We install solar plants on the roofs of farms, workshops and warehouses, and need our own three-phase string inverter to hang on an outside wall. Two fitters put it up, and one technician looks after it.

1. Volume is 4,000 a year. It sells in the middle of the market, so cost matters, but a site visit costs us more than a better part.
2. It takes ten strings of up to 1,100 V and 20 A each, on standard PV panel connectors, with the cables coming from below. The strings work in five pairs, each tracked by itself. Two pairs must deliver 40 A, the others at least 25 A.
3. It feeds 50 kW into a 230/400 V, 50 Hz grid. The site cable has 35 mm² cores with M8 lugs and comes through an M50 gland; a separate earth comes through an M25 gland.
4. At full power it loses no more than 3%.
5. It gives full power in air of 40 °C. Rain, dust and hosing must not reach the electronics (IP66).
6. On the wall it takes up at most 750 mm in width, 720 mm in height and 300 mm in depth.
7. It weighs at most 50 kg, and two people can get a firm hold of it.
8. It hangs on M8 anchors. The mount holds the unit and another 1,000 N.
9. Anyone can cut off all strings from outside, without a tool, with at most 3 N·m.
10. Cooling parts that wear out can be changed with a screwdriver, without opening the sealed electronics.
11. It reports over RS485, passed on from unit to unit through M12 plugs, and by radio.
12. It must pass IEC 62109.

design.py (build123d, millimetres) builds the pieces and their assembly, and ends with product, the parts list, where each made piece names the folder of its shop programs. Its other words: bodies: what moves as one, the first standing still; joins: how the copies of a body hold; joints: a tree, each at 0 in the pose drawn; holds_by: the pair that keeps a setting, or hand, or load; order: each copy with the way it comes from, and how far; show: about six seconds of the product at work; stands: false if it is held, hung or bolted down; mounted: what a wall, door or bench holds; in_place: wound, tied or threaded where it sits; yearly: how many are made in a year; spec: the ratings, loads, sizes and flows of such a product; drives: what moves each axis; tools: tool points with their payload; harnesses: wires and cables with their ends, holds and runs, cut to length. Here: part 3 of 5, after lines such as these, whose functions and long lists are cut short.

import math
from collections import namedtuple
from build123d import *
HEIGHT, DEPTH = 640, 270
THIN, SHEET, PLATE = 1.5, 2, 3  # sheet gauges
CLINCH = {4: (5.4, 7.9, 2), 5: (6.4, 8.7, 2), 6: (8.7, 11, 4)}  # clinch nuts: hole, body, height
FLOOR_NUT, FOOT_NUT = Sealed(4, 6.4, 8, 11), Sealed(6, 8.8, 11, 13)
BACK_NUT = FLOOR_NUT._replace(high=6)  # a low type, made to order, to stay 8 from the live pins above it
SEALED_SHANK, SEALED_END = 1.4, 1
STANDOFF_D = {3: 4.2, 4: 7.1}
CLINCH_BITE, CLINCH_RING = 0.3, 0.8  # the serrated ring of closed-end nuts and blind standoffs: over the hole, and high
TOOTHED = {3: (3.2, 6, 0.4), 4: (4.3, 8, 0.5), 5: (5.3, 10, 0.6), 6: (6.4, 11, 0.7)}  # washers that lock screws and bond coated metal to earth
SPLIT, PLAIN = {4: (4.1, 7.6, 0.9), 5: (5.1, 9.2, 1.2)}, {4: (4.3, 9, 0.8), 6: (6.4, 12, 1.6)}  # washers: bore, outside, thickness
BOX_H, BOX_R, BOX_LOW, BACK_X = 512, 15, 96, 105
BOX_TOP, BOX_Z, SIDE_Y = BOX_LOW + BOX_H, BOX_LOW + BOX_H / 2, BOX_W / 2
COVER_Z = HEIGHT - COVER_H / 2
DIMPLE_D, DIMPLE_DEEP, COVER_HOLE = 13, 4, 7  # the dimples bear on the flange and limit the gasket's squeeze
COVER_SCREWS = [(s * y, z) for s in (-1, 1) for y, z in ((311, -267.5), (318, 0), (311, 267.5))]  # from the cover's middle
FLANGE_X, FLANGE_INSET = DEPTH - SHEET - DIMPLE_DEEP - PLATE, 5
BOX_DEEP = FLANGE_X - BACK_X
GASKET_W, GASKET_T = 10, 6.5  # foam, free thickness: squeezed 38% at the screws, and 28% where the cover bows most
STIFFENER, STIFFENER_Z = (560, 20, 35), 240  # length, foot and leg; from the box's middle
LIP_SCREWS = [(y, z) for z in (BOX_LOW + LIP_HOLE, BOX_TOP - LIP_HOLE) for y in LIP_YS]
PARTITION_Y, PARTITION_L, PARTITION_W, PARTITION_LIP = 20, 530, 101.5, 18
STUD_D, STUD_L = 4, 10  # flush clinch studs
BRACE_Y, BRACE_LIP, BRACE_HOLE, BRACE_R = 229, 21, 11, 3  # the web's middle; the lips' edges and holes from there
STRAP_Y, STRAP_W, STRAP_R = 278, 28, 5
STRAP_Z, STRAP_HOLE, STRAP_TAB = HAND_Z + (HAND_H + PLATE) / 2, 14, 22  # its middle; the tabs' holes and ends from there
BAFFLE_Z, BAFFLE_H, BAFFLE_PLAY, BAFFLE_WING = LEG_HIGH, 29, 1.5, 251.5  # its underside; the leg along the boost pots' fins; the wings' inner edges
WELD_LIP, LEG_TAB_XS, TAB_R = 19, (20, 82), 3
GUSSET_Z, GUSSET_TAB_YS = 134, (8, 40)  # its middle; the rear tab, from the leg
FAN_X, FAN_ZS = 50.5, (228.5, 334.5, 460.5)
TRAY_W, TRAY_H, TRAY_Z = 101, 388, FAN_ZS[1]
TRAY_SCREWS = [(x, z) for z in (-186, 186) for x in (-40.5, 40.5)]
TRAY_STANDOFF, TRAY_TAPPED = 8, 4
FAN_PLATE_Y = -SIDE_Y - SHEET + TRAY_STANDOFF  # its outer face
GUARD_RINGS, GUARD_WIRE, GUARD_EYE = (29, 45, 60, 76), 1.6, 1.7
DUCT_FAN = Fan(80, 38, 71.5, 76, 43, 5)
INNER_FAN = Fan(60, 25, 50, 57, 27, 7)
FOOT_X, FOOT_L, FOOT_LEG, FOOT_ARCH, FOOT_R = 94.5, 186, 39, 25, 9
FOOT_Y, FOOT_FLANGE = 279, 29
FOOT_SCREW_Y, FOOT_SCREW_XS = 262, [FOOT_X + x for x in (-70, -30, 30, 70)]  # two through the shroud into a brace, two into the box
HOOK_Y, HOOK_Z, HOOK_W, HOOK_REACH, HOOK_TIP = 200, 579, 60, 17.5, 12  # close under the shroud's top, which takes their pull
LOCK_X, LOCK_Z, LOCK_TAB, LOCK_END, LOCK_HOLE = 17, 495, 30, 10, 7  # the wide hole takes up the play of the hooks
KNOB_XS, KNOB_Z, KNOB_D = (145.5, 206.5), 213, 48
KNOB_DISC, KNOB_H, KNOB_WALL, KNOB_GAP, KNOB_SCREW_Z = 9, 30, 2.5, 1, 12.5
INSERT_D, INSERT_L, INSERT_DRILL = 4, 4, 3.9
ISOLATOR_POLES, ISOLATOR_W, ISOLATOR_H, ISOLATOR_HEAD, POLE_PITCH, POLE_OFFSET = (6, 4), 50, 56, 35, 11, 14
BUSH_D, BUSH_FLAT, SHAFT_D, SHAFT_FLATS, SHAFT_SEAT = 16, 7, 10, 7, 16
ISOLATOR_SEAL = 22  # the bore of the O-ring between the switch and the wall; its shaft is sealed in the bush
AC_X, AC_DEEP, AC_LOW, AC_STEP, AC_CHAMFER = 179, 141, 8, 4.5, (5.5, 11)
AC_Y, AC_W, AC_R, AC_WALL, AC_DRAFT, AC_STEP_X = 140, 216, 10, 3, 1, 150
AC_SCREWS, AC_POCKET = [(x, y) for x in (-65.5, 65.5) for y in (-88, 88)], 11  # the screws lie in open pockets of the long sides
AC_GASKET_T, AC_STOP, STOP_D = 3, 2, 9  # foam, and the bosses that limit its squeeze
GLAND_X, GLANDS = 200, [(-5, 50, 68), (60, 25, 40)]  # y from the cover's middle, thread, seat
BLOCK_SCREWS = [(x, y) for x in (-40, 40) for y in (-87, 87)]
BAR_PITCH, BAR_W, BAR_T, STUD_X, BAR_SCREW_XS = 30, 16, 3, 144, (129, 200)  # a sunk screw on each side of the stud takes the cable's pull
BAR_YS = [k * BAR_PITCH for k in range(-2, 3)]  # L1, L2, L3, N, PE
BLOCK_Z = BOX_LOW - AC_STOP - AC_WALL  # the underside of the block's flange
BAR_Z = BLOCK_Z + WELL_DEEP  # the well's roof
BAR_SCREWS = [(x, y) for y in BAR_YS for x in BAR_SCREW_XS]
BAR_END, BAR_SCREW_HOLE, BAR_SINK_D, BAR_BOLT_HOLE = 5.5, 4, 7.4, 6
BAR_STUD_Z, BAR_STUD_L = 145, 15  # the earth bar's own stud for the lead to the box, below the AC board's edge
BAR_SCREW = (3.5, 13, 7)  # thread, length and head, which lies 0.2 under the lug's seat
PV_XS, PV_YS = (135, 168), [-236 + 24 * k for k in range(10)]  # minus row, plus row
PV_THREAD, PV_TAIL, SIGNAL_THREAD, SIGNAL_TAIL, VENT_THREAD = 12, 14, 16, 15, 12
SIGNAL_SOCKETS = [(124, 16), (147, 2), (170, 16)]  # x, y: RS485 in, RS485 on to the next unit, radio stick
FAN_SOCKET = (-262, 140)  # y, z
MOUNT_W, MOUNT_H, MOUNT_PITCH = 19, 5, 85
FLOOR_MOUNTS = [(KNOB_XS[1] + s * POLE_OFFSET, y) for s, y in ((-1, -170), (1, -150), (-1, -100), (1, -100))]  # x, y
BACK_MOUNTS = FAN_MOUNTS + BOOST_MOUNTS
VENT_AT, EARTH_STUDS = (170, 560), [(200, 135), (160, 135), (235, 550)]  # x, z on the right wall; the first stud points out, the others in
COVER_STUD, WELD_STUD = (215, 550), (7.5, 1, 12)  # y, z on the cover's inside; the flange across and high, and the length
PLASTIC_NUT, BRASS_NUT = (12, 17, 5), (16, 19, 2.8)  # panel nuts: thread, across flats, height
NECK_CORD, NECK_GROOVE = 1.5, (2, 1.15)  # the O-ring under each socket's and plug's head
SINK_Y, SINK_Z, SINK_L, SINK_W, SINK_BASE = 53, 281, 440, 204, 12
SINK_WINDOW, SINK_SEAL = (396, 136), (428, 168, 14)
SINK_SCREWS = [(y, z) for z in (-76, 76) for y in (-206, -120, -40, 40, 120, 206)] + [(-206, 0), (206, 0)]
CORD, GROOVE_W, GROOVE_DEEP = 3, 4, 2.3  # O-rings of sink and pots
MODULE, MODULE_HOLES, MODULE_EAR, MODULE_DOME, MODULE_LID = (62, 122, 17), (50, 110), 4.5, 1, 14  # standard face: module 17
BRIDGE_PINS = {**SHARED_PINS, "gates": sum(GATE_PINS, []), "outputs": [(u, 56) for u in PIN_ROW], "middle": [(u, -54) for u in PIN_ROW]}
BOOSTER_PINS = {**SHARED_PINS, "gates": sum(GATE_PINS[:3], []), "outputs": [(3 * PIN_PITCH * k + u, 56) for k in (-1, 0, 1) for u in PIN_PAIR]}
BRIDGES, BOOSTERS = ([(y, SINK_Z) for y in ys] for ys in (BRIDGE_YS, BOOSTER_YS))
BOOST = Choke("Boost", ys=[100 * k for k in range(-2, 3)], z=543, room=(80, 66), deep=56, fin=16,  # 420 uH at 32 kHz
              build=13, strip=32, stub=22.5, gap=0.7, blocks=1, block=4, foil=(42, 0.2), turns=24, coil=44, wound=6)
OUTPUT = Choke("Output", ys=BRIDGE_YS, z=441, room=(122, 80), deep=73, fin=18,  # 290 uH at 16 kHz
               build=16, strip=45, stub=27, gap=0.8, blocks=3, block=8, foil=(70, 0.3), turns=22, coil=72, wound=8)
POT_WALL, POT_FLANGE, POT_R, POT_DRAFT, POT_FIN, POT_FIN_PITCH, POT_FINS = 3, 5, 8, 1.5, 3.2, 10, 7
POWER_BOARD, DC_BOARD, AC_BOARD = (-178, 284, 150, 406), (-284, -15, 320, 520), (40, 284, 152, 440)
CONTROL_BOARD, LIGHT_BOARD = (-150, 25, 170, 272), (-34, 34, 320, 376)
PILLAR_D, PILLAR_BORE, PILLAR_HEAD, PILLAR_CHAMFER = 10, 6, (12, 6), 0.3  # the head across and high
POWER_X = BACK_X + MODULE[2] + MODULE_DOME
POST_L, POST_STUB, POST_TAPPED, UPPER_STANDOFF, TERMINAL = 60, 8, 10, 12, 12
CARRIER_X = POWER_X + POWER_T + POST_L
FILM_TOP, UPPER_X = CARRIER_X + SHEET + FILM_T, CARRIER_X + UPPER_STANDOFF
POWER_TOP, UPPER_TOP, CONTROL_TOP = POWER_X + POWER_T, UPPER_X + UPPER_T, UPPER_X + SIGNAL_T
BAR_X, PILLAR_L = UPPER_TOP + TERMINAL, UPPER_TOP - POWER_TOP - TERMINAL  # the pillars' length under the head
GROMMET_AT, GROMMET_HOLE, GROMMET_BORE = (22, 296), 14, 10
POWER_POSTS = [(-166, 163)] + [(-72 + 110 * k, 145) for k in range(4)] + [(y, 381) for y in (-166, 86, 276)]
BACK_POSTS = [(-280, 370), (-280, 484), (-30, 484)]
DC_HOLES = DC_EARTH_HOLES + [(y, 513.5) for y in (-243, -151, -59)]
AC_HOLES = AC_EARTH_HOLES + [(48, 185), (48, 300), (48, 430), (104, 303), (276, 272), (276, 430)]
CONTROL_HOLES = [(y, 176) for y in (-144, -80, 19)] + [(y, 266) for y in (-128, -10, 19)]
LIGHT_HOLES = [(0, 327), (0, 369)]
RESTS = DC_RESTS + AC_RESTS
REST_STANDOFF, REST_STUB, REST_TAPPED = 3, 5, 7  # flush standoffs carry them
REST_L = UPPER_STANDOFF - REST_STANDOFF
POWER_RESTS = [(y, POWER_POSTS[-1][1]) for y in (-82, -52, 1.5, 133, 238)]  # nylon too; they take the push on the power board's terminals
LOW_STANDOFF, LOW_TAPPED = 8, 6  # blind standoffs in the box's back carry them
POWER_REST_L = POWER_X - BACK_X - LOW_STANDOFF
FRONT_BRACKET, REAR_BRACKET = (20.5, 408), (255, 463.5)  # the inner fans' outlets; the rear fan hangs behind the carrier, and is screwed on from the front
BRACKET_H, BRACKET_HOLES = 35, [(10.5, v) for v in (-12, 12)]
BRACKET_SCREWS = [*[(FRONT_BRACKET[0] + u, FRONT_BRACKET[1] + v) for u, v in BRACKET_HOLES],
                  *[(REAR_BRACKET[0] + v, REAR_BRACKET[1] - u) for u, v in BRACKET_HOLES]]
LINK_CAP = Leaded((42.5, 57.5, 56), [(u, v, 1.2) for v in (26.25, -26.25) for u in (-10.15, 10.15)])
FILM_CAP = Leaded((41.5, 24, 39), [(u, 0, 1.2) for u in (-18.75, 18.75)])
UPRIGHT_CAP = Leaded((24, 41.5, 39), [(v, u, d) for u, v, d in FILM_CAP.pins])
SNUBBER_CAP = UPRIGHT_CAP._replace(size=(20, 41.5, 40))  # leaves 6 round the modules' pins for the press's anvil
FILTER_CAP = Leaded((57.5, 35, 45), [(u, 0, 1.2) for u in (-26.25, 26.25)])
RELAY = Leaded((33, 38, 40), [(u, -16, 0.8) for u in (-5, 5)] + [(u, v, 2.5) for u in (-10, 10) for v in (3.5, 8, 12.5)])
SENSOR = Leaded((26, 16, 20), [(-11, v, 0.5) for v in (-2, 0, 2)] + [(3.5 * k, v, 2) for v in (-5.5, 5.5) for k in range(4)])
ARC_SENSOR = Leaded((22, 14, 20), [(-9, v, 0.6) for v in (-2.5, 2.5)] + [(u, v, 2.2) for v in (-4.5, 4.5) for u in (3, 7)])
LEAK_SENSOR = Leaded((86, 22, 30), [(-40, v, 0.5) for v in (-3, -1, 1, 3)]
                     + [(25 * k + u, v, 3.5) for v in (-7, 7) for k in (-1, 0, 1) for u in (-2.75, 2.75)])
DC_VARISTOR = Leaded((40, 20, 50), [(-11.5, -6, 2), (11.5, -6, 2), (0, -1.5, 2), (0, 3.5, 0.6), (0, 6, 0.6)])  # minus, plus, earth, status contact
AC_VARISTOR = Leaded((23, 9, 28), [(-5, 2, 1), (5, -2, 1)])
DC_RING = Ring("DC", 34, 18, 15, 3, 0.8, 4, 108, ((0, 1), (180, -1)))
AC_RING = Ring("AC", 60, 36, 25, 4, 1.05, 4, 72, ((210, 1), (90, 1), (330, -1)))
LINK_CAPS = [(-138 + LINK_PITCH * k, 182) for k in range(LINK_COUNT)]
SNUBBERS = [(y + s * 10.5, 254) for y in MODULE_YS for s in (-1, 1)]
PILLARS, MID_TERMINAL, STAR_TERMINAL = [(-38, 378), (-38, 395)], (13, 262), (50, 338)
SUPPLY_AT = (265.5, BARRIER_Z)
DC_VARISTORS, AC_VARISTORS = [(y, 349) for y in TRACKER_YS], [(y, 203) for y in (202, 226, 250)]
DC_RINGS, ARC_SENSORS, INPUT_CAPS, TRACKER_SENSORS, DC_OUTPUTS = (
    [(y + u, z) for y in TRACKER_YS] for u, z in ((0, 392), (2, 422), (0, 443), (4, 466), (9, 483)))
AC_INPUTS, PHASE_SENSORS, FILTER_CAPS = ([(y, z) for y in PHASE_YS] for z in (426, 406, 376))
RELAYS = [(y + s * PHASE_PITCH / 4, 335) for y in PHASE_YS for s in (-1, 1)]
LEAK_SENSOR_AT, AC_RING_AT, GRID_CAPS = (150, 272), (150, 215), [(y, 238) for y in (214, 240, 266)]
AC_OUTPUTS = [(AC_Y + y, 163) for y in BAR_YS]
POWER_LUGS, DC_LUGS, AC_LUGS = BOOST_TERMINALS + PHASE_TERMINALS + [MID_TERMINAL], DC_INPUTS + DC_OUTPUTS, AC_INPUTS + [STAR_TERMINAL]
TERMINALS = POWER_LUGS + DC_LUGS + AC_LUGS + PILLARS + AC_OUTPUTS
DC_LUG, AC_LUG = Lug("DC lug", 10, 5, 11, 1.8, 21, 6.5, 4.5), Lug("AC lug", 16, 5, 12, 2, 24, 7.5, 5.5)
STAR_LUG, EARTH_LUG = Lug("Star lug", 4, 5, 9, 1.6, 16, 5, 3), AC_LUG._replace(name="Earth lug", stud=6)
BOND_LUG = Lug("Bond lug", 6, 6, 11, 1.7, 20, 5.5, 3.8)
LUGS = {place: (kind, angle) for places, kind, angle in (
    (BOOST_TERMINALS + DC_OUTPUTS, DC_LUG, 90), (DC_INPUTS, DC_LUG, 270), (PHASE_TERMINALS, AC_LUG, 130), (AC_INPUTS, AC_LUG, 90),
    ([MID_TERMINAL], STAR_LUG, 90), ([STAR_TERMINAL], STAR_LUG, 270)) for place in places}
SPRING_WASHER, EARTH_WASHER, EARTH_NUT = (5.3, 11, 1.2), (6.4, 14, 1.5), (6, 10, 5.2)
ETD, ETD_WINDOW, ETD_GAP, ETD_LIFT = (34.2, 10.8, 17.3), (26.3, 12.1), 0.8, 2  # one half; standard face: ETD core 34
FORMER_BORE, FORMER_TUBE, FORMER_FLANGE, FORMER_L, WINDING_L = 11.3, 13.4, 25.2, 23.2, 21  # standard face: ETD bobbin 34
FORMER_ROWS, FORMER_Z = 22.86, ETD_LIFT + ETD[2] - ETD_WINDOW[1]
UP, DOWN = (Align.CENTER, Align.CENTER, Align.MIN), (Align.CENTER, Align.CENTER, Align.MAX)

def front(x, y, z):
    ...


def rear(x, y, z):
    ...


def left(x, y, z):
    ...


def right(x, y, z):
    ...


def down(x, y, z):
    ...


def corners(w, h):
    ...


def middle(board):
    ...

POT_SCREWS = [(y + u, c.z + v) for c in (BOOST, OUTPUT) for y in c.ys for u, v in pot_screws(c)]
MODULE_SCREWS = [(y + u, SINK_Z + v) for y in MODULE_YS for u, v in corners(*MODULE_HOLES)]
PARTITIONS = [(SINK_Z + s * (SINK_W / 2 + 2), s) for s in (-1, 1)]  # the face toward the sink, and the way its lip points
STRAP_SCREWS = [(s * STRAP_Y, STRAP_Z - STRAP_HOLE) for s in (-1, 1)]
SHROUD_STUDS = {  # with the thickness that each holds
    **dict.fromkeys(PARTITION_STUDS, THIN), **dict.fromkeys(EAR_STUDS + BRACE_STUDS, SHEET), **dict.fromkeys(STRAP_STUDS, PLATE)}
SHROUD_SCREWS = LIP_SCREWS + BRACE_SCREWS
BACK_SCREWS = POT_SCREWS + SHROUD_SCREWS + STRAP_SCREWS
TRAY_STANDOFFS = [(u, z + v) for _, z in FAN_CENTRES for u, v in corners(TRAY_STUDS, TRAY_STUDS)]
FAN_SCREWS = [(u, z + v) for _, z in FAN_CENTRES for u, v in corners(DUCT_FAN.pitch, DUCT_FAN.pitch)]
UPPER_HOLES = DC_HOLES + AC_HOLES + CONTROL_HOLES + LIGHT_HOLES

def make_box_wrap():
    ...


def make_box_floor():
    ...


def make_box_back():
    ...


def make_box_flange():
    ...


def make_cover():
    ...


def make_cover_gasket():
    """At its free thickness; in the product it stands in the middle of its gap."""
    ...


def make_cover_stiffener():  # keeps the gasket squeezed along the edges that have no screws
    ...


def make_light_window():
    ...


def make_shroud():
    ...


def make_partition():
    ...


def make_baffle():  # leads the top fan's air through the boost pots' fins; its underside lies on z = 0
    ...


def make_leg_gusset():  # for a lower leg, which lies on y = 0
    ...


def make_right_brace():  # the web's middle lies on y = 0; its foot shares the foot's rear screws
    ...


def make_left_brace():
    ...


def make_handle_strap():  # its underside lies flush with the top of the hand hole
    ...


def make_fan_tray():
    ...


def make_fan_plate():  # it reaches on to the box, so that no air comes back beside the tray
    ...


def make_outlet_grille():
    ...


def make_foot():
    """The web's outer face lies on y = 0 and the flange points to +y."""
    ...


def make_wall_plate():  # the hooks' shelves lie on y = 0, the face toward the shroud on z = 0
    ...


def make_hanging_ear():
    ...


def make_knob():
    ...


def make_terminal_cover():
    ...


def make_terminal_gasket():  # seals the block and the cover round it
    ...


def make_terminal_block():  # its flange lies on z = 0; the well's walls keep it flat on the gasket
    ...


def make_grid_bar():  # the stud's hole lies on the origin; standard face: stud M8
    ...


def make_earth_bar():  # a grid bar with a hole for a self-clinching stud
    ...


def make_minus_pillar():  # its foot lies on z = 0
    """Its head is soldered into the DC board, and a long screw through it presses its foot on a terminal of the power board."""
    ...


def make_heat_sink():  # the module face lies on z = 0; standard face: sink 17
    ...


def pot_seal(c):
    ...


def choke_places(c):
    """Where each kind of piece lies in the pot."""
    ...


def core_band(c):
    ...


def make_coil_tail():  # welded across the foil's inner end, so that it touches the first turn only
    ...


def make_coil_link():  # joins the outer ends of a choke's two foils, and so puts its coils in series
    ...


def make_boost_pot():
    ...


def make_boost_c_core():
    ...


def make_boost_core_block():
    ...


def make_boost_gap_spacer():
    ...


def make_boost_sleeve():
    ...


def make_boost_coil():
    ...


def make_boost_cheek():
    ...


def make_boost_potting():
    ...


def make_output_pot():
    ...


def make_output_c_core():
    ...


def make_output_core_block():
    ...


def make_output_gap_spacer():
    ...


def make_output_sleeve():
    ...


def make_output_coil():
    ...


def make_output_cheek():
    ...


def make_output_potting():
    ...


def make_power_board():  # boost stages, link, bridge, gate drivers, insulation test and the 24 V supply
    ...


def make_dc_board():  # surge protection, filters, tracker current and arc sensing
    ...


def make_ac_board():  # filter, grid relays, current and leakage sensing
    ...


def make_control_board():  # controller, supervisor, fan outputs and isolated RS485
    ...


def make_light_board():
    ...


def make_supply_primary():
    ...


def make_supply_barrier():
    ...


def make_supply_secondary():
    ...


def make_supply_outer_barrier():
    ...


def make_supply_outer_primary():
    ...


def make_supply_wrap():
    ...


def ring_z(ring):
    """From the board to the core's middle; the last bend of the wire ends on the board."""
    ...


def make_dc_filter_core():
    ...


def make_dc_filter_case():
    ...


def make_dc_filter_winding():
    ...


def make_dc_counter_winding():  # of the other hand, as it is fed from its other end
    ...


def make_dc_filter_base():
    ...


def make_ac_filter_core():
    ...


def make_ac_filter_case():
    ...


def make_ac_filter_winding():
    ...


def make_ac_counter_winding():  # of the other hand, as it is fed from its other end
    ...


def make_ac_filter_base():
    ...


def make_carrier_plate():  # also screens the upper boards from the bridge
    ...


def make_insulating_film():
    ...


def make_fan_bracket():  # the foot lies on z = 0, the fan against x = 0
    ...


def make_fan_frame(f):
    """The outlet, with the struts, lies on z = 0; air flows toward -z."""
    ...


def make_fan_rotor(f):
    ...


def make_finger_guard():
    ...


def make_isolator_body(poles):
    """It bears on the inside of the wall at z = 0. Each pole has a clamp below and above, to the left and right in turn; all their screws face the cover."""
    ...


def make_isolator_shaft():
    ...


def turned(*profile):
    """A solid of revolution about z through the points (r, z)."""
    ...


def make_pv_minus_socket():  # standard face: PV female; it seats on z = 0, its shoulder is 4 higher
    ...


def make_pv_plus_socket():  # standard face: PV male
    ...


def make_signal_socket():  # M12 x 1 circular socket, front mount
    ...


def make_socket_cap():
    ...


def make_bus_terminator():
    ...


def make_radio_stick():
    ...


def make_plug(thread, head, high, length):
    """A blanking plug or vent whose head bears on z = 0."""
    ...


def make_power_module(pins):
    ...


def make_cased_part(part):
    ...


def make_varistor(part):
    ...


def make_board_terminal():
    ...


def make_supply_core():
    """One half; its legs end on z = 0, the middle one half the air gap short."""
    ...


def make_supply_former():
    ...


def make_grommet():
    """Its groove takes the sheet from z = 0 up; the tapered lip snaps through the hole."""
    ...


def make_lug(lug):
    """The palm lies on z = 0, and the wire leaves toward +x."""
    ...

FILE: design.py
def make_tie_mount():
    with BuildPart() as mount:
        Box(MOUNT_W, MOUNT_W, 2, align=UP)
        Box(8, 8, MOUNT_H, align=UP)
        with Locations((0, 0, 2)), PolarLocations(0, 2, angular_range=180):
            Box(MOUNT_W, 5, 1.8, align=UP, mode=Mode.SUBTRACT)
    return mount.part


def make_o_ring(w, h, r):
    """As it lies on the floor of its groove, under z = 0."""
    with BuildSketch(Plane.XY.offset(CORD / 2 - GROOVE_DEEP)) as line:
        RectangleRounded(w, h, r)
    path = line.sketch.wire()
    with BuildPart() as ring:
        with BuildSketch(Plane(path @ 0, z_dir=path % 0)):
            Circle(CORD / 2)
        sweep(path=path)
    return ring.part


# Standard parts

def make_neck_ring(d):
    with BuildPart() as ring:
        Torus((d + NECK_CORD) / 2, NECK_CORD / 2)
    return ring.part


def make_pan_screw(d, length):  # ISO 7045
    head, high = {3: (5.6, 2.4), 4: (8, 3.1), 5: (9.5, 3.7), 6: (12, 4.6)}[d]
    with BuildPart() as screw:
        Cylinder(head / 2, high, align=UP)
        fillet(screw.edges().group_by(Axis.Z)[-1], high / 2)
        Cylinder(d / 2, length, align=DOWN)
        with Locations((0, 0, high)):
            for angle in (0, 90):
                Box(d, d / 4, high, rotation=(0, 0, angle), mode=Mode.SUBTRACT)
    return screw.part


def make_sunk_screw(d, length, head):  # countersunk, for plastics; the head's face lies on z = 0
    with BuildPart() as screw:
        add(turned((0, -length), (d / 2, -length), (d / 2, (d - head) / 2), (head / 2, 0), (0, 0)))
        for angle in (0, 90):
            Box(d, d / 4, d - 0.5, rotation=(0, 0, angle), mode=Mode.SUBTRACT)
    return screw.part


def make_cap_screw(d, length, head, key):  # ISO 4762
    with BuildPart() as screw:
        Cylinder(head / 2, d, align=UP)
        chamfer(screw.edges().group_by(Axis.Z)[-1], d / 10)
        Cylinder(d / 2, length, align=DOWN)
        with BuildSketch(Plane.XY.offset(d)):
            RegularPolygon(key / 2, 6, major_radius=False)
        extrude(amount=-d / 2, mode=Mode.SUBTRACT)
    return screw.part


def make_hexagon_bolt(d, length, flats, high):  # ISO 4017
    with BuildPart() as bolt:
        with BuildSketch():
            RegularPolygon(flats / 2, 6, major_radius=False)
        extrude(amount=high)
        Cylinder(d / 2, length, align=DOWN)
    return bolt.part


def make_nut(d, flats, high):
    with BuildPart() as nut:
        with BuildSketch():
            RegularPolygon(flats / 2, 6, major_radius=False)
            Circle(d / 2, mode=Mode.SUBTRACT)
        extrude(amount=high)
    return nut.part


def make_washer(bore, outside, t):
    return turned((bore / 2, 0), (outside / 2, 0), (outside / 2, t), (bore / 2, t))


def make_rod(d, length):
    return turned((0, -length), (d / 2, -length), (d / 2, 0), (0, 0))


def make_insert(d):
    return turned((d / 2, -INSERT_L), (INSERT_D / 2, -INSERT_L), (INSERT_D / 2, 0), (d / 2, 0))


def make_clinch_stud(d, length):
    return turned((0, 0), (d / 2, 0), (d / 2, length), (0, length))


def make_weld_stud(d):  # ISO 13918 PT
    flange, high, length = WELD_STUD
    return turned((0, 0), (flange / 2, 0), (flange / 2, high), (d / 2, high), (d / 2, length), (0, length))


def make_clinch_nut(d):
    hole, body, high = CLINCH[d]
    return turned((d / 2, -0.9), (hole / 2, -0.9), (hole / 2, 0), (body / 2, 0), (body / 2, high), (d / 2, high))


def make_sealed_nut(nut):
    bore, shank, shoulder, ring = nut.d / 2, nut.hole / 2, nut.shoulder / 2, (nut.hole + CLINCH_BITE) / 2
    barrel, bottom = bore + SEALED_END, nut.high - SEALED_END
    return turned((bore, -SEALED_SHANK), (shank, -SEALED_SHANK), (shank, -CLINCH_RING), (ring, -CLINCH_RING), (ring, 0), (shoulder, 0), (shoulder, 2.5),
                  (barrel, 2.5), (barrel, nut.high), (0, nut.high), (0, bottom), (bore, bottom))


def make_blind_standoff(d, length, thread):
    body, ring = STANDOFF_D[d] / 2, (STANDOFF_D[d] + CLINCH_BITE) / 2
    return turned((0, 0), (ring, 0), (ring, CLINCH_RING), (body, CLINCH_RING), (body, length), (d / 2, length), (d / 2, length - thread), (0, length - thread))


def make_post(d, flats, length=POST_L, stub=POST_STUB, tapped=POST_TAPPED):
    with BuildPart() as post:
        with BuildSketch():
            RegularPolygon(flats / 2, 6, major_radius=False)
        extrude(amount=length)
        Cylinder(d / 2, stub, align=DOWN)
        with Locations((0, 0, length)):
            Cylinder(d / 2, tapped, align=DOWN, mode=Mode.SUBTRACT)
    return post.part


def in_pots(c, kind):
    return [front(BACK_X, y, c.z) * place for y in c.ys for place in choke_places(c)[kind]]


def on_rings(ring, kind):
    """Where that kind of piece lies in each common-mode choke."""
    core = Pos(0, 0, ring_z(ring))
    places = {"base": [Location()], "core": [core], "case": [core * Rot(180, 0, 0), core],
              **{name: [Rot(0, 0, angle) for angle, hand in ring.windings if hand == s] for name, s in (("winding", 1), ("counter winding", -1))}}
    return [choke * place for choke in level(UPPER_TOP, DC_RINGS if ring is DC_RING else [AC_RING_AT]) for place in places[kind]]


def spread(place, points):
    """Places at the points (u, v) of the plane of place."""
    return [place * Pos(u, v) for u, v in points]


def at(places, piece):
    return [place * piece for place in places]


def upon(washer, places):
    """The same places, on top of that washer or nut."""
    return [place * Pos(0, 0, washer[2]) for place in places]


def level(x, points):
    """Places at the points (y, z), facing the cover."""
    return [front(x, y, z) for y, z in points]


def lug_seat(place):
    """The top of the board terminal there."""
    return front((POWER_TOP if place in POWER_LUGS else UPPER_TOP) + TERMINAL, *place) * Rot(0, 0, LUGS[place][1])


def lugged(kind):
    return [place for place in LUGS if LUGS[place][0] is kind]


def under_heads(places):
    """Where the O-rings of these sockets, plugs and switches lie."""
    return [place * Pos(0, 0, NECK_GROOVE[1] - NECK_CORD / 2) for place in places]


INSIDE_X, INSIDE_Y, FLOOR_Z = BACK_X + PLATE, SIDE_Y - SHEET, BOX_LOW + SHEET
FAN_Y = FAN_PLATE_Y + THIN + DUCT_FAN.deep  # the duct fans' outlet
GLAND_Z = AC_LOW + AC_STEP
EARTHS = [right(x, SIDE_Y, z) for x, z in EARTH_STUDS[:1]] + [left(x, INSIDE_Y, z) for x, z in EARTH_STUDS[1:]]
OUTER_SEAT, EARTH_SEAT, BOND_SEAT = upon(EARTH_NUT, upon(TOOTHED[6], EARTHS))  # where the lugs lie
COVER_EARTH = rear(DEPTH - SHEET - WELD_STUD[1], *COVER_STUD)
BOND_SEATS = [place * Rot(0, 0, -90) for place in (BOND_SEAT, *upon(PLAIN[6], [COVER_EARTH]))]
BAR_SEAT = front(BAR_X + BAR_T, AC_Y + BAR_YS[-1], BAR_STUD_Z)
BRACKETS = [front(CARRIER_X + SHEET, *FRONT_BRACKET), rear(CARRIER_X + SHEET + THIN, *REAR_BRACKET) * Rot(0, 0, -90)]
INNER_FANS = [place * rear(0, 0, BRACKET_H) * Rot(0, 0, 90) for place in BRACKETS]
SIDES = (-1, 1)

if __name__ == "__main__":
    tray, grille = left(FAN_X, -SIDE_Y, TRAY_Z), left(FAN_X, SIDE_Y + THIN, TRAY_Z)
    fan_plate = left(FAN_X, FAN_PLATE_Y + THIN, TRAY_Z)
    duct_fans = [left(FAN_X, FAN_Y, z) for z in FAN_ZS]
    inner_fan_holes = [place for fan in INNER_FANS for place in spread(fan, corners(INNER_FAN.pitch, INNER_FAN.pitch))]
    isolators = [left(x, -INSIDE_Y, KNOB_Z) for x in KNOB_XS]
    knob_screws = [rear(x - SHAFT_D / 2, -SIDE_Y - KNOB_GAP - KNOB_SCREW_Z, KNOB_Z) for x in KNOB_XS]
    sockets = [down(x, y, BOX_LOW) for x, y in SIGNAL_SOCKETS] + [rear(BACK_X, *FAN_SOCKET)]
    earth_washers = [OUTER_SEAT, EARTH_SEAT * Pos(0, 0, EARTH_LUG.t), *[place * Pos(0, 0, BOND_LUG.t) for place in BOND_SEATS],
                     BAR_SEAT * Pos(0, 0, EARTH_LUG.t)]
    vent, sink = right(VENT_AT[0], SIDE_Y, VENT_AT[1]), front(BACK_X, SINK_Y, SINK_Z)
    minus_sockets, plus_sockets = ([down(x, y, BOX_LOW) for y in PV_YS] for x in PV_XS)
    studs = [down(STUD_X, AC_Y + y, BAR_Z - BAR_T) for y in BAR_YS]
    entries = [down(GLAND_X, AC_Y + y, GLAND_Z) for y, _, _ in GLANDS]
    wired = [lug_seat(place) * Pos(0, 0, LUGS[place][0].t) for place in POWER_LUGS + DC_LUGS + AC_LUGS]
    barred, pillar_seats = level(BAR_X + BAR_T, AC_OUTPUTS), level(UPPER_TOP + PILLAR_HEAD[1], PILLARS)
    supply_coil, supply_core = (front(POWER_TOP + high, *SUPPLY_AT) for high in (FORMER_Z + FORMER_L / 2, ETD_LIFT + ETD[2]))
    over, spring_washer, plain_washer = Rot(180, 0, 0), make_washer(*SPRING_WASHER), make_washer(*PLAIN[4])
    toothed = {d: make_washer(*sizes) for d, sizes in TOOTHED.items()}
    fan_nuts = [place * over for place in spread(left(FAN_X, FAN_Y, TRAY_Z), FAN_SCREWS)]
    fan_nuts[-4:] = [place * Pos(0, 0, GUARD_EYE) for place in fan_nuts[-4:]]
    guards = [left(FAN_X, FAN_PLATE_Y, z) for z in FAN_ZS] + [duct_fans[-1] * over]  # the last keeps fingers in the hand hole from the top fan
    shroud_seats = [rear(BACK_X - (THIN if place in LIP_SCREWS else SHEET), *place) for place in SHROUD_SCREWS]
    strap_seats, pot_seats = ([rear(BACK_X - t, *place) for place in places] for t, places in ((PLATE, STRAP_SCREWS), (POT_FLANGE, POT_SCREWS)))
    grille_seats, plate_seats = ([place * over for place in spread(*on)] for on in ((grille, TRAY_SCREWS), (fan_plate, TRAY_STANDOFFS)))
    tray_seats, sink_seats = spread(tray * Pos(0, 0, SHEET), TRAY_SCREWS), spread(sink * Pos(0, 0, PLATE), SINK_SCREWS)
    lock_seats = [right(LOCK_X, SIDE_Y + THIN + SHEET, LOCK_Z)]
    foot_seats = [down(x, s * FOOT_SCREW_Y, BOX_LOW - PLATE) for s in SIDES for x in FOOT_SCREW_XS]
    block_seats, lid_seats = (spread(down(AC_X, AC_Y, BLOCK_Z), places) for places in (BLOCK_SCREWS, AC_SCREWS))
    module_seats = level(BACK_X + MODULE_EAR, MODULE_SCREWS)
    bracket_seats = level(CARRIER_X + SHEET + THIN, BRACKET_SCREWS)
    carrier_seats = level(CARRIER_X + SHEET, POWER_POSTS + BACK_POSTS)
    board_seats = level(UPPER_TOP, DC_HOLES + AC_HOLES) + level(CONTROL_TOP, CONTROL_HOLES) + level(CONTROL_TOP + POST_L, LIGHT_HOLES)
    m4x8, m4x10, m4x12, m5x10, m6x12 = (make_pan_screw(*size) for size in ((4, 8), (4, 10), (4, 12), (5, 10), (6, 12)))
    m16_nut, m12_nut = make_nut(*BRASS_NUT), make_nut(*PLASTIC_NUT)
    assembly = Compound(children=[
        front(BACK_X, 0, BOX_Z) * make_box_wrap(),  # Box wrap-1
        Pos(BACK_X, 0, BOX_LOW) * make_box_floor(),  # Box floor-1
        front(BACK_X, 0, BOX_Z) * make_box_back(),  # Box back-1
        front(FLANGE_X, 0, COVER_Z) * make_box_flange(),  # Box flange-1
        *at(level(INSIDE_X, BACK_SCREWS), make_sealed_nut(BACK_NUT)),  # Back nut
        *at(spread(Pos(AC_X, AC_Y, FLOOR_Z), AC_SCREWS + BLOCK_SCREWS), make_sealed_nut(FLOOR_NUT)),  # Floor nut
        *at([Pos(x, s * FOOT_SCREW_Y, FLOOR_Z) for s in SIDES for x in FOOT_SCREW_XS[2:]], make_sealed_nut(FOOT_NUT)),  # Foot nut
        *at([rear(FLANGE_X, y, COVER_Z + z) for y, z in COVER_SCREWS], make_clinch_nut(6)),  # Flange nut
        *at(level(BACK_X, POWER_POSTS), make_blind_standoff(4, POWER_X - BACK_X, 9.5)),  # Power standoff
        *at(level(BACK_X, BACK_POSTS), make_blind_standoff(4, POWER_TOP - BACK_X, 9.5)),  # Back standoff
        *at(level(BACK_X, POWER_RESTS), make_blind_standoff(4, LOW_STANDOFF, LOW_TAPPED)),  # Low standoff
        front(DEPTH, 0, COVER_Z) * make_cover(),  # Cover-1
        front(DEPTH - SHEET - (DIMPLE_DEEP + GASKET_T) / 2, 0, BOX_Z) * make_cover_gasket(),  # Cover gasket-1
        *at([rear(DEPTH - SHEET, 0, BOX_Z + s * STIFFENER_Z) * Rot(0, 0, 90 + 90 * s) for s in SIDES], make_cover_stiffener()),  # Cover stiffener
        front(DEPTH - SHEET, 0, COVER_Z) * make_light_window(),  # Light window-1
        *at(spread(front(DEPTH - DIMPLE_DEEP, 0, COVER_Z), COVER_SCREWS), m6x12),  # Cover screw

        front(0, 0, BOX_Z) * make_shroud(),  # Shroud-1
        Pos(0, 0, BAFFLE_Z) * make_baffle(),  # Baffle-1
        *at([Pos(0, s * (SIDE_Y - THIN), GUSSET_Z + s * WELD_LIP / 2) * Rot(90 + 90 * s, 0, 0) for s in SIDES], make_leg_gusset()),  # Leg gusset
        *at(shroud_seats, toothed[4]),  # Shroud washer
        *at(upon(TOOTHED[4], shroud_seats), m4x8),  # Shroud screw
        *at([way(FAN_X + x, s * (SIDE_Y - THIN), TRAY_Z + z) for s, way in ((-1, right), (1, left)) for x, z in TRAY_SCREWS], make_clinch_nut(4)),  # Leg nut
        Pos(0, -BRACE_Y) * make_left_brace(),  # Left brace-1
        Pos(0, BRACE_Y) * make_right_brace(),  # Right brace-1

        *at([Pos(x, s * FOOT_SCREW_Y, BOX_LOW + THIN + SHEET) for s in SIDES for x in FOOT_SCREW_XS[:2]], make_clinch_nut(6)),  # Shroud nut
        *at([Pos(0, s * STRAP_Y, STRAP_Z) for s in SIDES], make_handle_strap()),  # Handle strap
        *at(strap_seats, toothed[4]),  # Strap washer
        *at(upon(TOOTHED[4], strap_seats), m4x10),  # Strap screw
        *at([front(THIN, PARTITION_Y, z) * Rot(0, 0, 90 - 90 * s) for z, s in PARTITIONS], make_partition()),  # Partition
        *at([front(THIN, s * HOOK_Y, HOOK_Z) for s in SIDES], make_hanging_ear()),  # Hanging ear
        *at(level(0, SHROUD_STUDS), make_clinch_stud(STUD_D, STUD_L)),  # Shroud stud
        *at([front(THIN + t, *place) for place, t in SHROUD_STUDS.items()], make_nut(4, 7, 5)),  # Stud nut
        grille * make_outlet_grille(),  # Outlet grille-1
        left(LOCK_X, SIDE_Y, LOCK_Z) * make_clinch_nut(5),  # Lock nut-1
        *at(grille_seats, toothed[4]),  # Grille washer
        *at(upon(TOOTHED[4], grille_seats), m4x8),  # Grille screw
        front(0, 0, HOOK_Z) * make_wall_plate(),  # Wall plate-1
        *at(lock_seats, toothed[5]),  # Lock washer
        *at(upon(TOOTHED[5], lock_seats), make_pan_screw(5, 8)),  # Lock screw
        *at([Pos(FOOT_X, s * FOOT_Y, 0) * Rot(0, 0, 90 + 90 * s) for s in SIDES], make_foot()),  # Foot
        *at(foot_seats, toothed[6]),  # Foot washer
        *at(upon(TOOTHED[6], foot_seats), m6x12),  # Foot screw

        tray * make_fan_tray(),  # Fan tray-1
        *at(tray_seats, toothed[4]),  # Tray washer
        *at(upon(TOOTHED[4], tray_seats), m4x8),  # Tray screw
        *at([place * over for place in spread(tray * Pos(0, 0, SHEET), TRAY_STANDOFFS)], make_blind_standoff(3, TRAY_STANDOFF, TRAY_TAPPED)),  # Tray standoff
        fan_plate * make_fan_plate(),  # Fan plate-1
        *at(plate_seats, toothed[3]),  # Fan plate washer
        *at(upon(TOOTHED[3], plate_seats), make_pan_screw(3, 5)),  # Fan plate screw
        *at(duct_fans, make_fan_frame(DUCT_FAN)),  # Duct fan frame
        *at(duct_fans, make_fan_rotor(DUCT_FAN)),  # Duct fan rotor
        *at(guards, make_finger_guard()),  # Finger guard
        *at(spread(fan_plate * Pos(0, 0, THIN + GUARD_EYE), FAN_SCREWS), make_cap_screw(4, 50, 7, 3)),  # Duct fan screw
        *at(fan_nuts, make_nut(4, 7, 5)),  # Duct fan nut

        *at([left(x, -SIDE_Y - KNOB_GAP, KNOB_Z) for x in KNOB_XS], make_knob()),  # Knob
        *at([place * Pos(0, 0, INSERT_L + 0.2) for place in knob_screws], make_insert(3)),  # Knob insert
        *at([place * Pos(0, 0, 4) for place in knob_screws], make_rod(3, 4)),  # Knob screw
        isolators[0] * make_isolator_body(ISOLATOR_POLES[0]),  # Rear isolator body-1
        isolators[0] * make_isolator_shaft(),  # Rear isolator shaft-1
        isolators[1] * make_isolator_body(ISOLATOR_POLES[1]),  # Front isolator body-1
        isolators[1] * make_isolator_shaft(),  # Front isolator shaft-1
        *at(under_heads([place * over for place in isolators]), make_neck_ring(ISOLATOR_SEAL)),  # Isolator seal
        *at([place * Pos(0, 0, SHEET) for place in isolators], make_washer(16.7, 24, 1.5)),  # Isolator washer
        *at([place * Pos(0, 0, SHEET + 1.5) for place in isolators], m16_nut),  # Isolator nut
        *at(minus_sockets, make_pv_minus_socket()),  # PV minus socket
        *at(plus_sockets, make_pv_plus_socket()),  # PV plus socket
        *at(under_heads(minus_sockets + plus_sockets), make_neck_ring(PV_THREAD)),  # PV seal
        *at([Pos(x, y, FLOOR_Z) for x in PV_XS for y in PV_YS], m12_nut),  # PV nut
        *at([Pos(x, y, FLOOR_Z) for x, y in FLOOR_MOUNTS] + level(INSIDE_X, BACK_MOUNTS), make_tie_mount()),  # Tie mount
        *at(sockets[:-1], make_signal_socket()),  # Signal socket
        sockets[-1] * make_signal_socket(),  # Tray socket-1
        *at(under_heads(sockets), make_neck_ring(SIGNAL_THREAD)),  # Socket seal
        *at([place * Pos(0, 0, -t) * over for place, t in zip(sockets, (SHEET, SHEET, SHEET, PLATE))], m16_nut),  # Socket nut
        sockets[0] * Pos(0, 0, 4) * make_socket_cap(),  # Socket cap-1
        sockets[1] * Pos(0, 0, 4) * make_bus_terminator(),  # Bus terminator-1
        sockets[2] * Pos(0, 0, 4) * make_radio_stick(),  # Radio stick-1
        vent * make_plug(VENT_THREAD, 18, 6, 8),  # Membrane vent-1
        *at(under_heads([vent]), make_neck_ring(VENT_THREAD)),  # Vent seal
        left(VENT_AT[0], INSIDE_Y, VENT_AT[1]) * m12_nut,  # Vent nut-1
        *at([place * Pos(0, 0, -SHEET) for place in EARTHS], make_clinch_stud(EARTH_LUG.stud, 20)),  # Earth stud
        *at(EARTHS, toothed[6]),  # Earth stud washer
        rear(DEPTH - SHEET, *COVER_STUD) * make_weld_stud(BOND_LUG.stud),  # Cover stud-1
        COVER_EARTH * make_washer(*PLAIN[6]),  # Cover stud washer-1
        *at(upon(TOOTHED[6], EARTHS) + upon(EARTH_WASHER, earth_washers), make_nut(*EARTH_NUT)),  # Earth nut
        *at(earth_washers, make_washer(*EARTH_WASHER)),  # Earth washer
        *at([EARTH_SEAT, BAR_SEAT], make_lug(EARTH_LUG)),  # Earth lug
        *at(BOND_SEATS, make_lug(BOND_LUG)),  # Bond lug

        Pos(AC_X, AC_Y, BOX_LOW - AC_STOP) * make_terminal_gasket(),  # Terminal gasket-1
        Pos(AC_X, AC_Y, BLOCK_Z) * make_terminal_block(),  # Terminal block-1
        *at(block_seats, plain_washer),  # Block washer
        *at(upon(PLAIN[4], block_seats), m4x12),  # Block screw
        *at([Pos(STUD_X, AC_Y + y, BAR_Z) for y in BAR_YS[:-1]], make_grid_bar()),  # Grid bar
        Pos(STUD_X, AC_Y + BAR_YS[-1], BAR_Z) * make_earth_bar(),  # Earth bar-1
        BAR_SEAT * Pos(0, 0, -BAR_T) * make_clinch_stud(EARTH_LUG.stud, BAR_STUD_L),  # Earth bar stud-1
        *at([down(x, AC_Y + y, BAR_Z - BAR_T + (BAR_SINK_D - BAR_SCREW[2]) / 2) for x, y in BAR_SCREWS], make_sunk_screw(*BAR_SCREW)),  # Bar screw
        *at([Pos(STUD_X, AC_Y + y, BAR_Z) * Rot(0, 0, 30) for y in BAR_YS], make_hexagon_bolt(8, 20, 13, 5.3)),  # Grid stud
        *at(studs, make_washer(8.4, 18, 2)),  # Grid washer
        *at([place * Pos(0, 0, 2) for place in studs], make_nut(8, 13, 6.8)),  # Grid nut
        *at(barred, spring_washer),  # Bar washer
        *at(upon(SPRING_WASHER, barred), make_pan_screw(5, 12)),  # Bar bolt
        Pos(AC_X, AC_Y, BOX_LOW - AC_STOP) * make_terminal_cover(),  # Terminal cover-1
        *at(lid_seats, plain_washer),  # Terminal cover washer
        *at(upon(PLAIN[4], lid_seats), m4x12),  # Terminal cover screw
        entries[0] * make_plug(50, 58, 4, 14),  # Grid entry plug-1
        *at(under_heads(entries[:1]), make_neck_ring(50)),  # Grid entry seal
        entries[0] * Pos(0, 0, -AC_WALL) * over * make_nut(50, 60, 8),  # Grid entry nut-1
        entries[1] * make_plug(25, 31, 4, 10),  # Earth entry plug-1
        *at(under_heads(entries[1:]), make_neck_ring(25)),  # Earth entry seal
        entries[1] * Pos(0, 0, -AC_WALL) * over * make_nut(25, 32, 6),  # Earth entry nut-1

        sink * make_heat_sink(),  # Heat sink-1
        sink * make_o_ring(*SINK_SEAL),  # Sink seal-1
        *at(sink_seats, toothed[5]),  # Sink washer
        *at(upon(TOOTHED[5], sink_seats), m5x10),  # Sink screw
        *at(in_pots(BOOST, "pot"), make_boost_pot()),  # Boost pot
        *at(in_pots(BOOST, "pot"), make_o_ring(*pot_seal(BOOST))),  # Boost pot seal
        *at(in_pots(BOOST, "C-core"), make_boost_c_core()),  # Boost C-core
        *at(in_pots(BOOST, "core block"), make_boost_core_block()),  # Boost core block
        *at(in_pots(BOOST, "gap spacer"), make_boost_gap_spacer()),  # Boost gap spacer
        *at(in_pots(BOOST, "band"), core_band(BOOST)),  # Boost core band
        *at(in_pots(BOOST, "sleeve"), make_boost_sleeve()),  # Boost sleeve
        *at(in_pots(BOOST, "coil"), make_boost_coil()),  # Boost coil
        *at(in_pots(BOOST, "cheek"), make_boost_cheek()),  # Boost cheek
        *at(in_pots(BOOST, "pot"), make_boost_potting()),  # Boost potting
        *at(in_pots(OUTPUT, "pot"), make_output_pot()),  # Output pot
        *at(in_pots(OUTPUT, "pot"), make_o_ring(*pot_seal(OUTPUT))),  # Output pot seal
        *at(in_pots(OUTPUT, "C-core"), make_output_c_core()),  # Output C-core
        *at(in_pots(OUTPUT, "core block"), make_output_core_block()),  # Output core block
        *at(in_pots(OUTPUT, "gap spacer"), make_output_gap_spacer()),  # Output gap spacer
        *at(in_pots(OUTPUT, "band"), core_band(OUTPUT)),  # Output core band
        *at(in_pots(OUTPUT, "sleeve"), make_output_sleeve()),  # Output sleeve
        *at(in_pots(OUTPUT, "coil"), make_output_coil()),  # Output coil
        *at(in_pots(OUTPUT, "cheek"), make_output_cheek()),  # Output cheek
        *at(in_pots(OUTPUT, "pot"), make_output_potting()),  # Output potting
        *at(in_pots(BOOST, "tail") + in_pots(OUTPUT, "tail"), make_coil_tail()),  # Coil tail
        *at(in_pots(BOOST, "link") + in_pots(OUTPUT, "link"), make_coil_link()),  # Coil link
        *at(pot_seats, toothed[4]),  # Pot washer
        *at(upon(TOOTHED[4], pot_seats), m4x12),  # Pot screw

        front(POWER_X, *middle(POWER_BOARD)) * make_power_board(),  # Power board-1
        *at(level(BACK_X, BRIDGES), make_power_module(BRIDGE_PINS)),  # Bridge module
        *at(level(BACK_X, BOOSTERS), make_power_module(BOOSTER_PINS)),  # Boost module
        *at(module_seats, make_washer(*SPLIT[5])),  # Module washer
        *at(upon(SPLIT[5], module_seats), make_pan_screw(5, 12)),  # Module screw
        *at(level(POWER_TOP, LINK_CAPS), make_cased_part(LINK_CAP)),  # Link capacitor
        *at(level(POWER_TOP, SNUBBERS), make_cased_part(SNUBBER_CAP)),  # Snubber capacitor
        front(POWER_TOP, *SUPPLY_AT) * make_supply_former(),  # Supply former-1
        supply_coil * make_supply_primary(),  # Supply primary-1
        supply_coil * make_supply_barrier(),  # Supply barrier-1
        supply_coil * make_supply_secondary(),  # Supply secondary-1
        supply_coil * make_supply_outer_barrier(),  # Supply outer barrier-1
        supply_coil * make_supply_outer_primary(),  # Supply outer primary-1
        supply_coil * make_supply_wrap(),  # Supply wrap-1
        *at([supply_core * over, supply_core], make_supply_core()),  # Supply core
        *at([front(POWER_TOP if place in POWER_LUGS + PILLARS else UPPER_TOP, *place) for place in TERMINALS], make_board_terminal()),  # Board terminal
        *at(map(lug_seat, lugged(DC_LUG)), make_lug(DC_LUG)),  # DC lug
        *at(map(lug_seat, lugged(AC_LUG)), make_lug(AC_LUG)),  # AC lug
        *at(map(lug_seat, lugged(STAR_LUG)), make_lug(STAR_LUG)),  # Star lug
        *at(wired, spring_washer),  # Terminal washer
        *at(upon(SPRING_WASHER, wired), m5x10),  # Terminal screw
        *at(level(POWER_TOP + TERMINAL, PILLARS), make_minus_pillar()),  # Minus pillar
        *at(pillar_seats, spring_washer),  # Pillar washer
        *at(upon(SPRING_WASHER, pillar_seats), make_cap_screw(5, 80, 8.5, 4)),  # Pillar screw
        *at(level(BACK_X + LOW_STANDOFF, POWER_RESTS), make_post(4, 7, POWER_REST_L, REST_STUB, REST_TAPPED)),  # Power rest
        *at(level(POWER_TOP, POWER_POSTS + BACK_POSTS), make_post(4, 7)),  # Carrier post
        front(CARRIER_X, 0, BOX_Z) * make_carrier_plate(),  # Carrier plate-1
        *at(carrier_seats, toothed[4]),  # Carrier washer
        *at(upon(TOOTHED[4], carrier_seats), m4x8),  # Carrier screw
        *at(level(CARRIER_X, UPPER_HOLES), make_washer(4, STANDOFF_D[4], UPPER_STANDOFF)),  # Carrier standoff
        *at(level(CARRIER_X, RESTS), make_washer(4, STANDOFF_D[4], REST_STANDOFF)),  # Rest standoff
        *at([rear(CARRIER_X, y, z) for y, z in BRACKET_SCREWS], make_clinch_nut(4)),  # Carrier nut
        front(CARRIER_X + SHEET, 0, BOX_Z) * make_insulating_film(),  # Insulating film-1
        *at(level(CARRIER_X + REST_STANDOFF, RESTS), make_post(4, 7, REST_L, REST_STUB, REST_TAPPED)),  # Insulating post
        *at(level(UPPER_TOP, RESTS) + level(POWER_TOP, POWER_RESTS), m4x8),  # Insulating screw
        front(CARRIER_X, *GROMMET_AT) * make_grommet(),  # Grommet-1
        front(UPPER_X, *middle(DC_BOARD)) * make_dc_board(),  # DC board-1
        *at(level(UPPER_TOP, DC_VARISTORS), make_cased_part(DC_VARISTOR)),  # DC varistor
        *at(on_rings(DC_RING, "core"), make_dc_filter_core()),  # DC filter core
        *at(on_rings(DC_RING, "case"), make_dc_filter_case()),  # DC filter case
        *at(on_rings(DC_RING, "winding"), make_dc_filter_winding()),  # DC filter winding
        *at(on_rings(DC_RING, "counter winding"), make_dc_counter_winding()),  # DC counter winding
        *at(on_rings(DC_RING, "base"), make_dc_filter_base()),  # DC filter base
        *at(level(UPPER_TOP, ARC_SENSORS), make_cased_part(ARC_SENSOR)),  # Arc sensor
        *at(level(UPPER_TOP, INPUT_CAPS), make_cased_part(FILM_CAP)),  # Input capacitor
        *at(level(UPPER_TOP, TRACKER_SENSORS), make_cased_part(SENSOR)),  # Tracker sensor
        front(UPPER_X, *middle(AC_BOARD)) * make_ac_board(),  # AC board-1
        *at(level(UPPER_TOP, PHASE_SENSORS), make_cased_part(SENSOR)),  # Phase sensor
        *at(level(UPPER_TOP, FILTER_CAPS), make_cased_part(FILTER_CAP)),  # Filter capacitor
        *at(level(UPPER_TOP, RELAYS), make_cased_part(RELAY)),  # Grid relay
        front(UPPER_TOP, *LEAK_SENSOR_AT) * make_cased_part(LEAK_SENSOR),  # Leakage sensor-1
        *at(on_rings(AC_RING, "core"), make_ac_filter_core()),  # AC filter core
        *at(on_rings(AC_RING, "case"), make_ac_filter_case()),  # AC filter case
        *at(on_rings(AC_RING, "winding"), make_ac_filter_winding()),  # AC filter winding
        *at(on_rings(AC_RING, "counter winding"), make_ac_counter_winding()),  # AC counter winding
        *at(on_rings(AC_RING, "base"), make_ac_filter_base()),  # AC filter base
        *at(level(UPPER_TOP, GRID_CAPS), make_cased_part(UPRIGHT_CAP)),  # Grid capacitor
        *at(level(UPPER_TOP, AC_VARISTORS), make_varistor(AC_VARISTOR)),  # AC varistor
        front(UPPER_X, *middle(CONTROL_BOARD)) * make_control_board(),  # Control board-1
        *at(level(UPPER_X, LIGHT_HOLES), make_post(4, 7)),  # Light post
        front(UPPER_X + POST_L, *middle(LIGHT_BOARD)) * make_light_board(),  # Light board-1
        *at(board_seats, make_washer(*SPLIT[4])),  # Board washer
        *at(upon(SPLIT[4], board_seats), m4x8),  # Board screw
        *at(BRACKETS, make_fan_bracket()),  # Fan bracket
        *at(bracket_seats, toothed[4]),  # Bracket washer
        *at(upon(TOOTHED[4], bracket_seats), m4x8),  # Bracket screw
        *at(INNER_FANS, make_fan_frame(INNER_FAN)),  # Inner fan frame
        *at(INNER_FANS, make_fan_rotor(INNER_FAN)),  # Inner fan rotor
        *at([place * Pos(0, 0, -THIN) * over for place in inner_fan_holes], make_pan_screw(4, 35)),  # Inner fan screw
        *at([place * Pos(0, 0, INNER_FAN.deep) for place in inner_fan_holes], make_nut(4, 7, 5)),  # Inner fan nut
    ])


# The product

GREY, BLUE = "#504d4d paint", "#5d87ad paint"
ALUMINIUM, GALVANISED, COPPER = "aluminium 5052-H32", "galvanised steel DX51D", "copper ETP"
STRUCTURAL = "structural steel S355"
CORE_STRIP, CORE_POWDER, INSULATION = "amorphous iron ribbon", "powder core iron", "aramid paper"
RING_STRIP, RING_PLASTIC = "nanocrystalline iron ribbon", "PA6 V0"
X, Y, Z, BACKWARD, LEFTWARD, DOWNWARD = [1, 0, 0], [0, 1, 0], [0, 0, 1], [-1, 0, 0], [0, -1, 0], [0, 0, -1]
PITCH = {3: 0.5, 4: 0.7, 5: 0.8, 6: 1}
FAN_AMPS, INNER_FAN_AMPS = 0.85, 0.1


def made(name, material, finish, **more):
    return {name: {"folder": name.lower().replace(" ", "_").replace("-", "_"), "material": material, "finish": finish, **more}}


def standard(size, *names, finish="zinc steel"):
    return {name: {"bought": size, "finish": finish} for name in names}


def stainless(size, *names, finish="stainless steel"):
    return {name: {"bought": size, "material": "stainless steel 304", "finish": finish} for name in names}


def washers(kind, sizes, *names, outdoors=False):
    bore, outside, t = sizes
    material, finish = ("stainless spring steel 301", "stainless steel") if outdoors else ("spring steel", "zinc steel")
    return {f"{name} washer": {"bought": f"{kind} M{int(bore)}, {outside} x {t}, drawn pressed flat", "material": material, "finish": finish} for name in names}


def unit(name, sold_as, material, finish, grams, *threads, **more):
    return {name: {"bought": sold_as, "material": material, "finish": finish, "grams": grams, **({"threads": list(threads)} if threads else {}), **more}}


def thread(male, d, start, end, pitch=None):
    return {"male": male, "d": d, "pitch": pitch or PITCH.get(d, 1.5), "from": [0, 0, start], "to": [0, 0, end]}


def sealed_nut(name, nut, grams):
    tapped = thread(False, nut.d, -SEALED_SHANK, nut.high - SEALED_END)
    return unit(name, f"closed-end self-clinching nut M{nut.d}, {nut.high} high", "stainless steel 304", "stainless steel", grams, tapped)


def brass_post(name, d, flats, finish, grams):
    ends = thread(True, d, 0, -POST_STUB), thread(False, d, POST_L, POST_L - POST_TAPPED)
    return unit(name, f"male-female hexagon standoff M{d} x {POST_L} + {POST_STUB}, {flats} across flats, brass", "brass", finish, grams, *ends)


def nylon_post(name, length, grams):
    ends = thread(True, 4, 0, -REST_STUB), thread(False, 4, length, length - REST_TAPPED)
    return unit(name, f"male-female hexagon standoff M4 x {length} + {REST_STUB}, 7 across flats, nylon", "PA6-GF30 V0", "white plastic", grams, *ends)


def copies(name, count, after=0):
    return [f"{name}-{after + k + 1}" for k in range(count)]


def each(name, places):
    return copies(name, len(places))


def joined(names, to, how):
    return [[name, to, how] for name in names]


def put(names, way=None, travel=0):
    names = [names] if isinstance(names, str) else names
    return {"put": names, "from": way, "travel": travel} if way else {"put": names}


def screwed(name, places, way, travel, after=0):
    """The washers of that name, then their screws."""
    return [put(copies(f"{name} {kind}", len(places), after), way, travel) for kind in ("washer", "screw")]


def bench(name, *steps):
    """A group that is put together apart from the rest."""
    return {"group": name, "steps": list(steps)}


def on_studs(names, lift):
    """Into the shroud, so far above their place as clears its lips, and on to their studs."""
    return {"put": names, "path": [[STUD_L, 0, 0], [0, 0, lift], [BACK_X, 0, 0]]}


def under_carrier(name):
    """Past the carrier's lower edge, and on to the earth stud behind it."""
    return {"put": [name], "path": [[0, -15, 0], [0, 0, -10], [BOX_DEEP, 0, 0]]}


def stud_nuts(places):
    return [f"Stud nut-{[*SHROUD_STUDS].index(place) + 1}" for place in places]
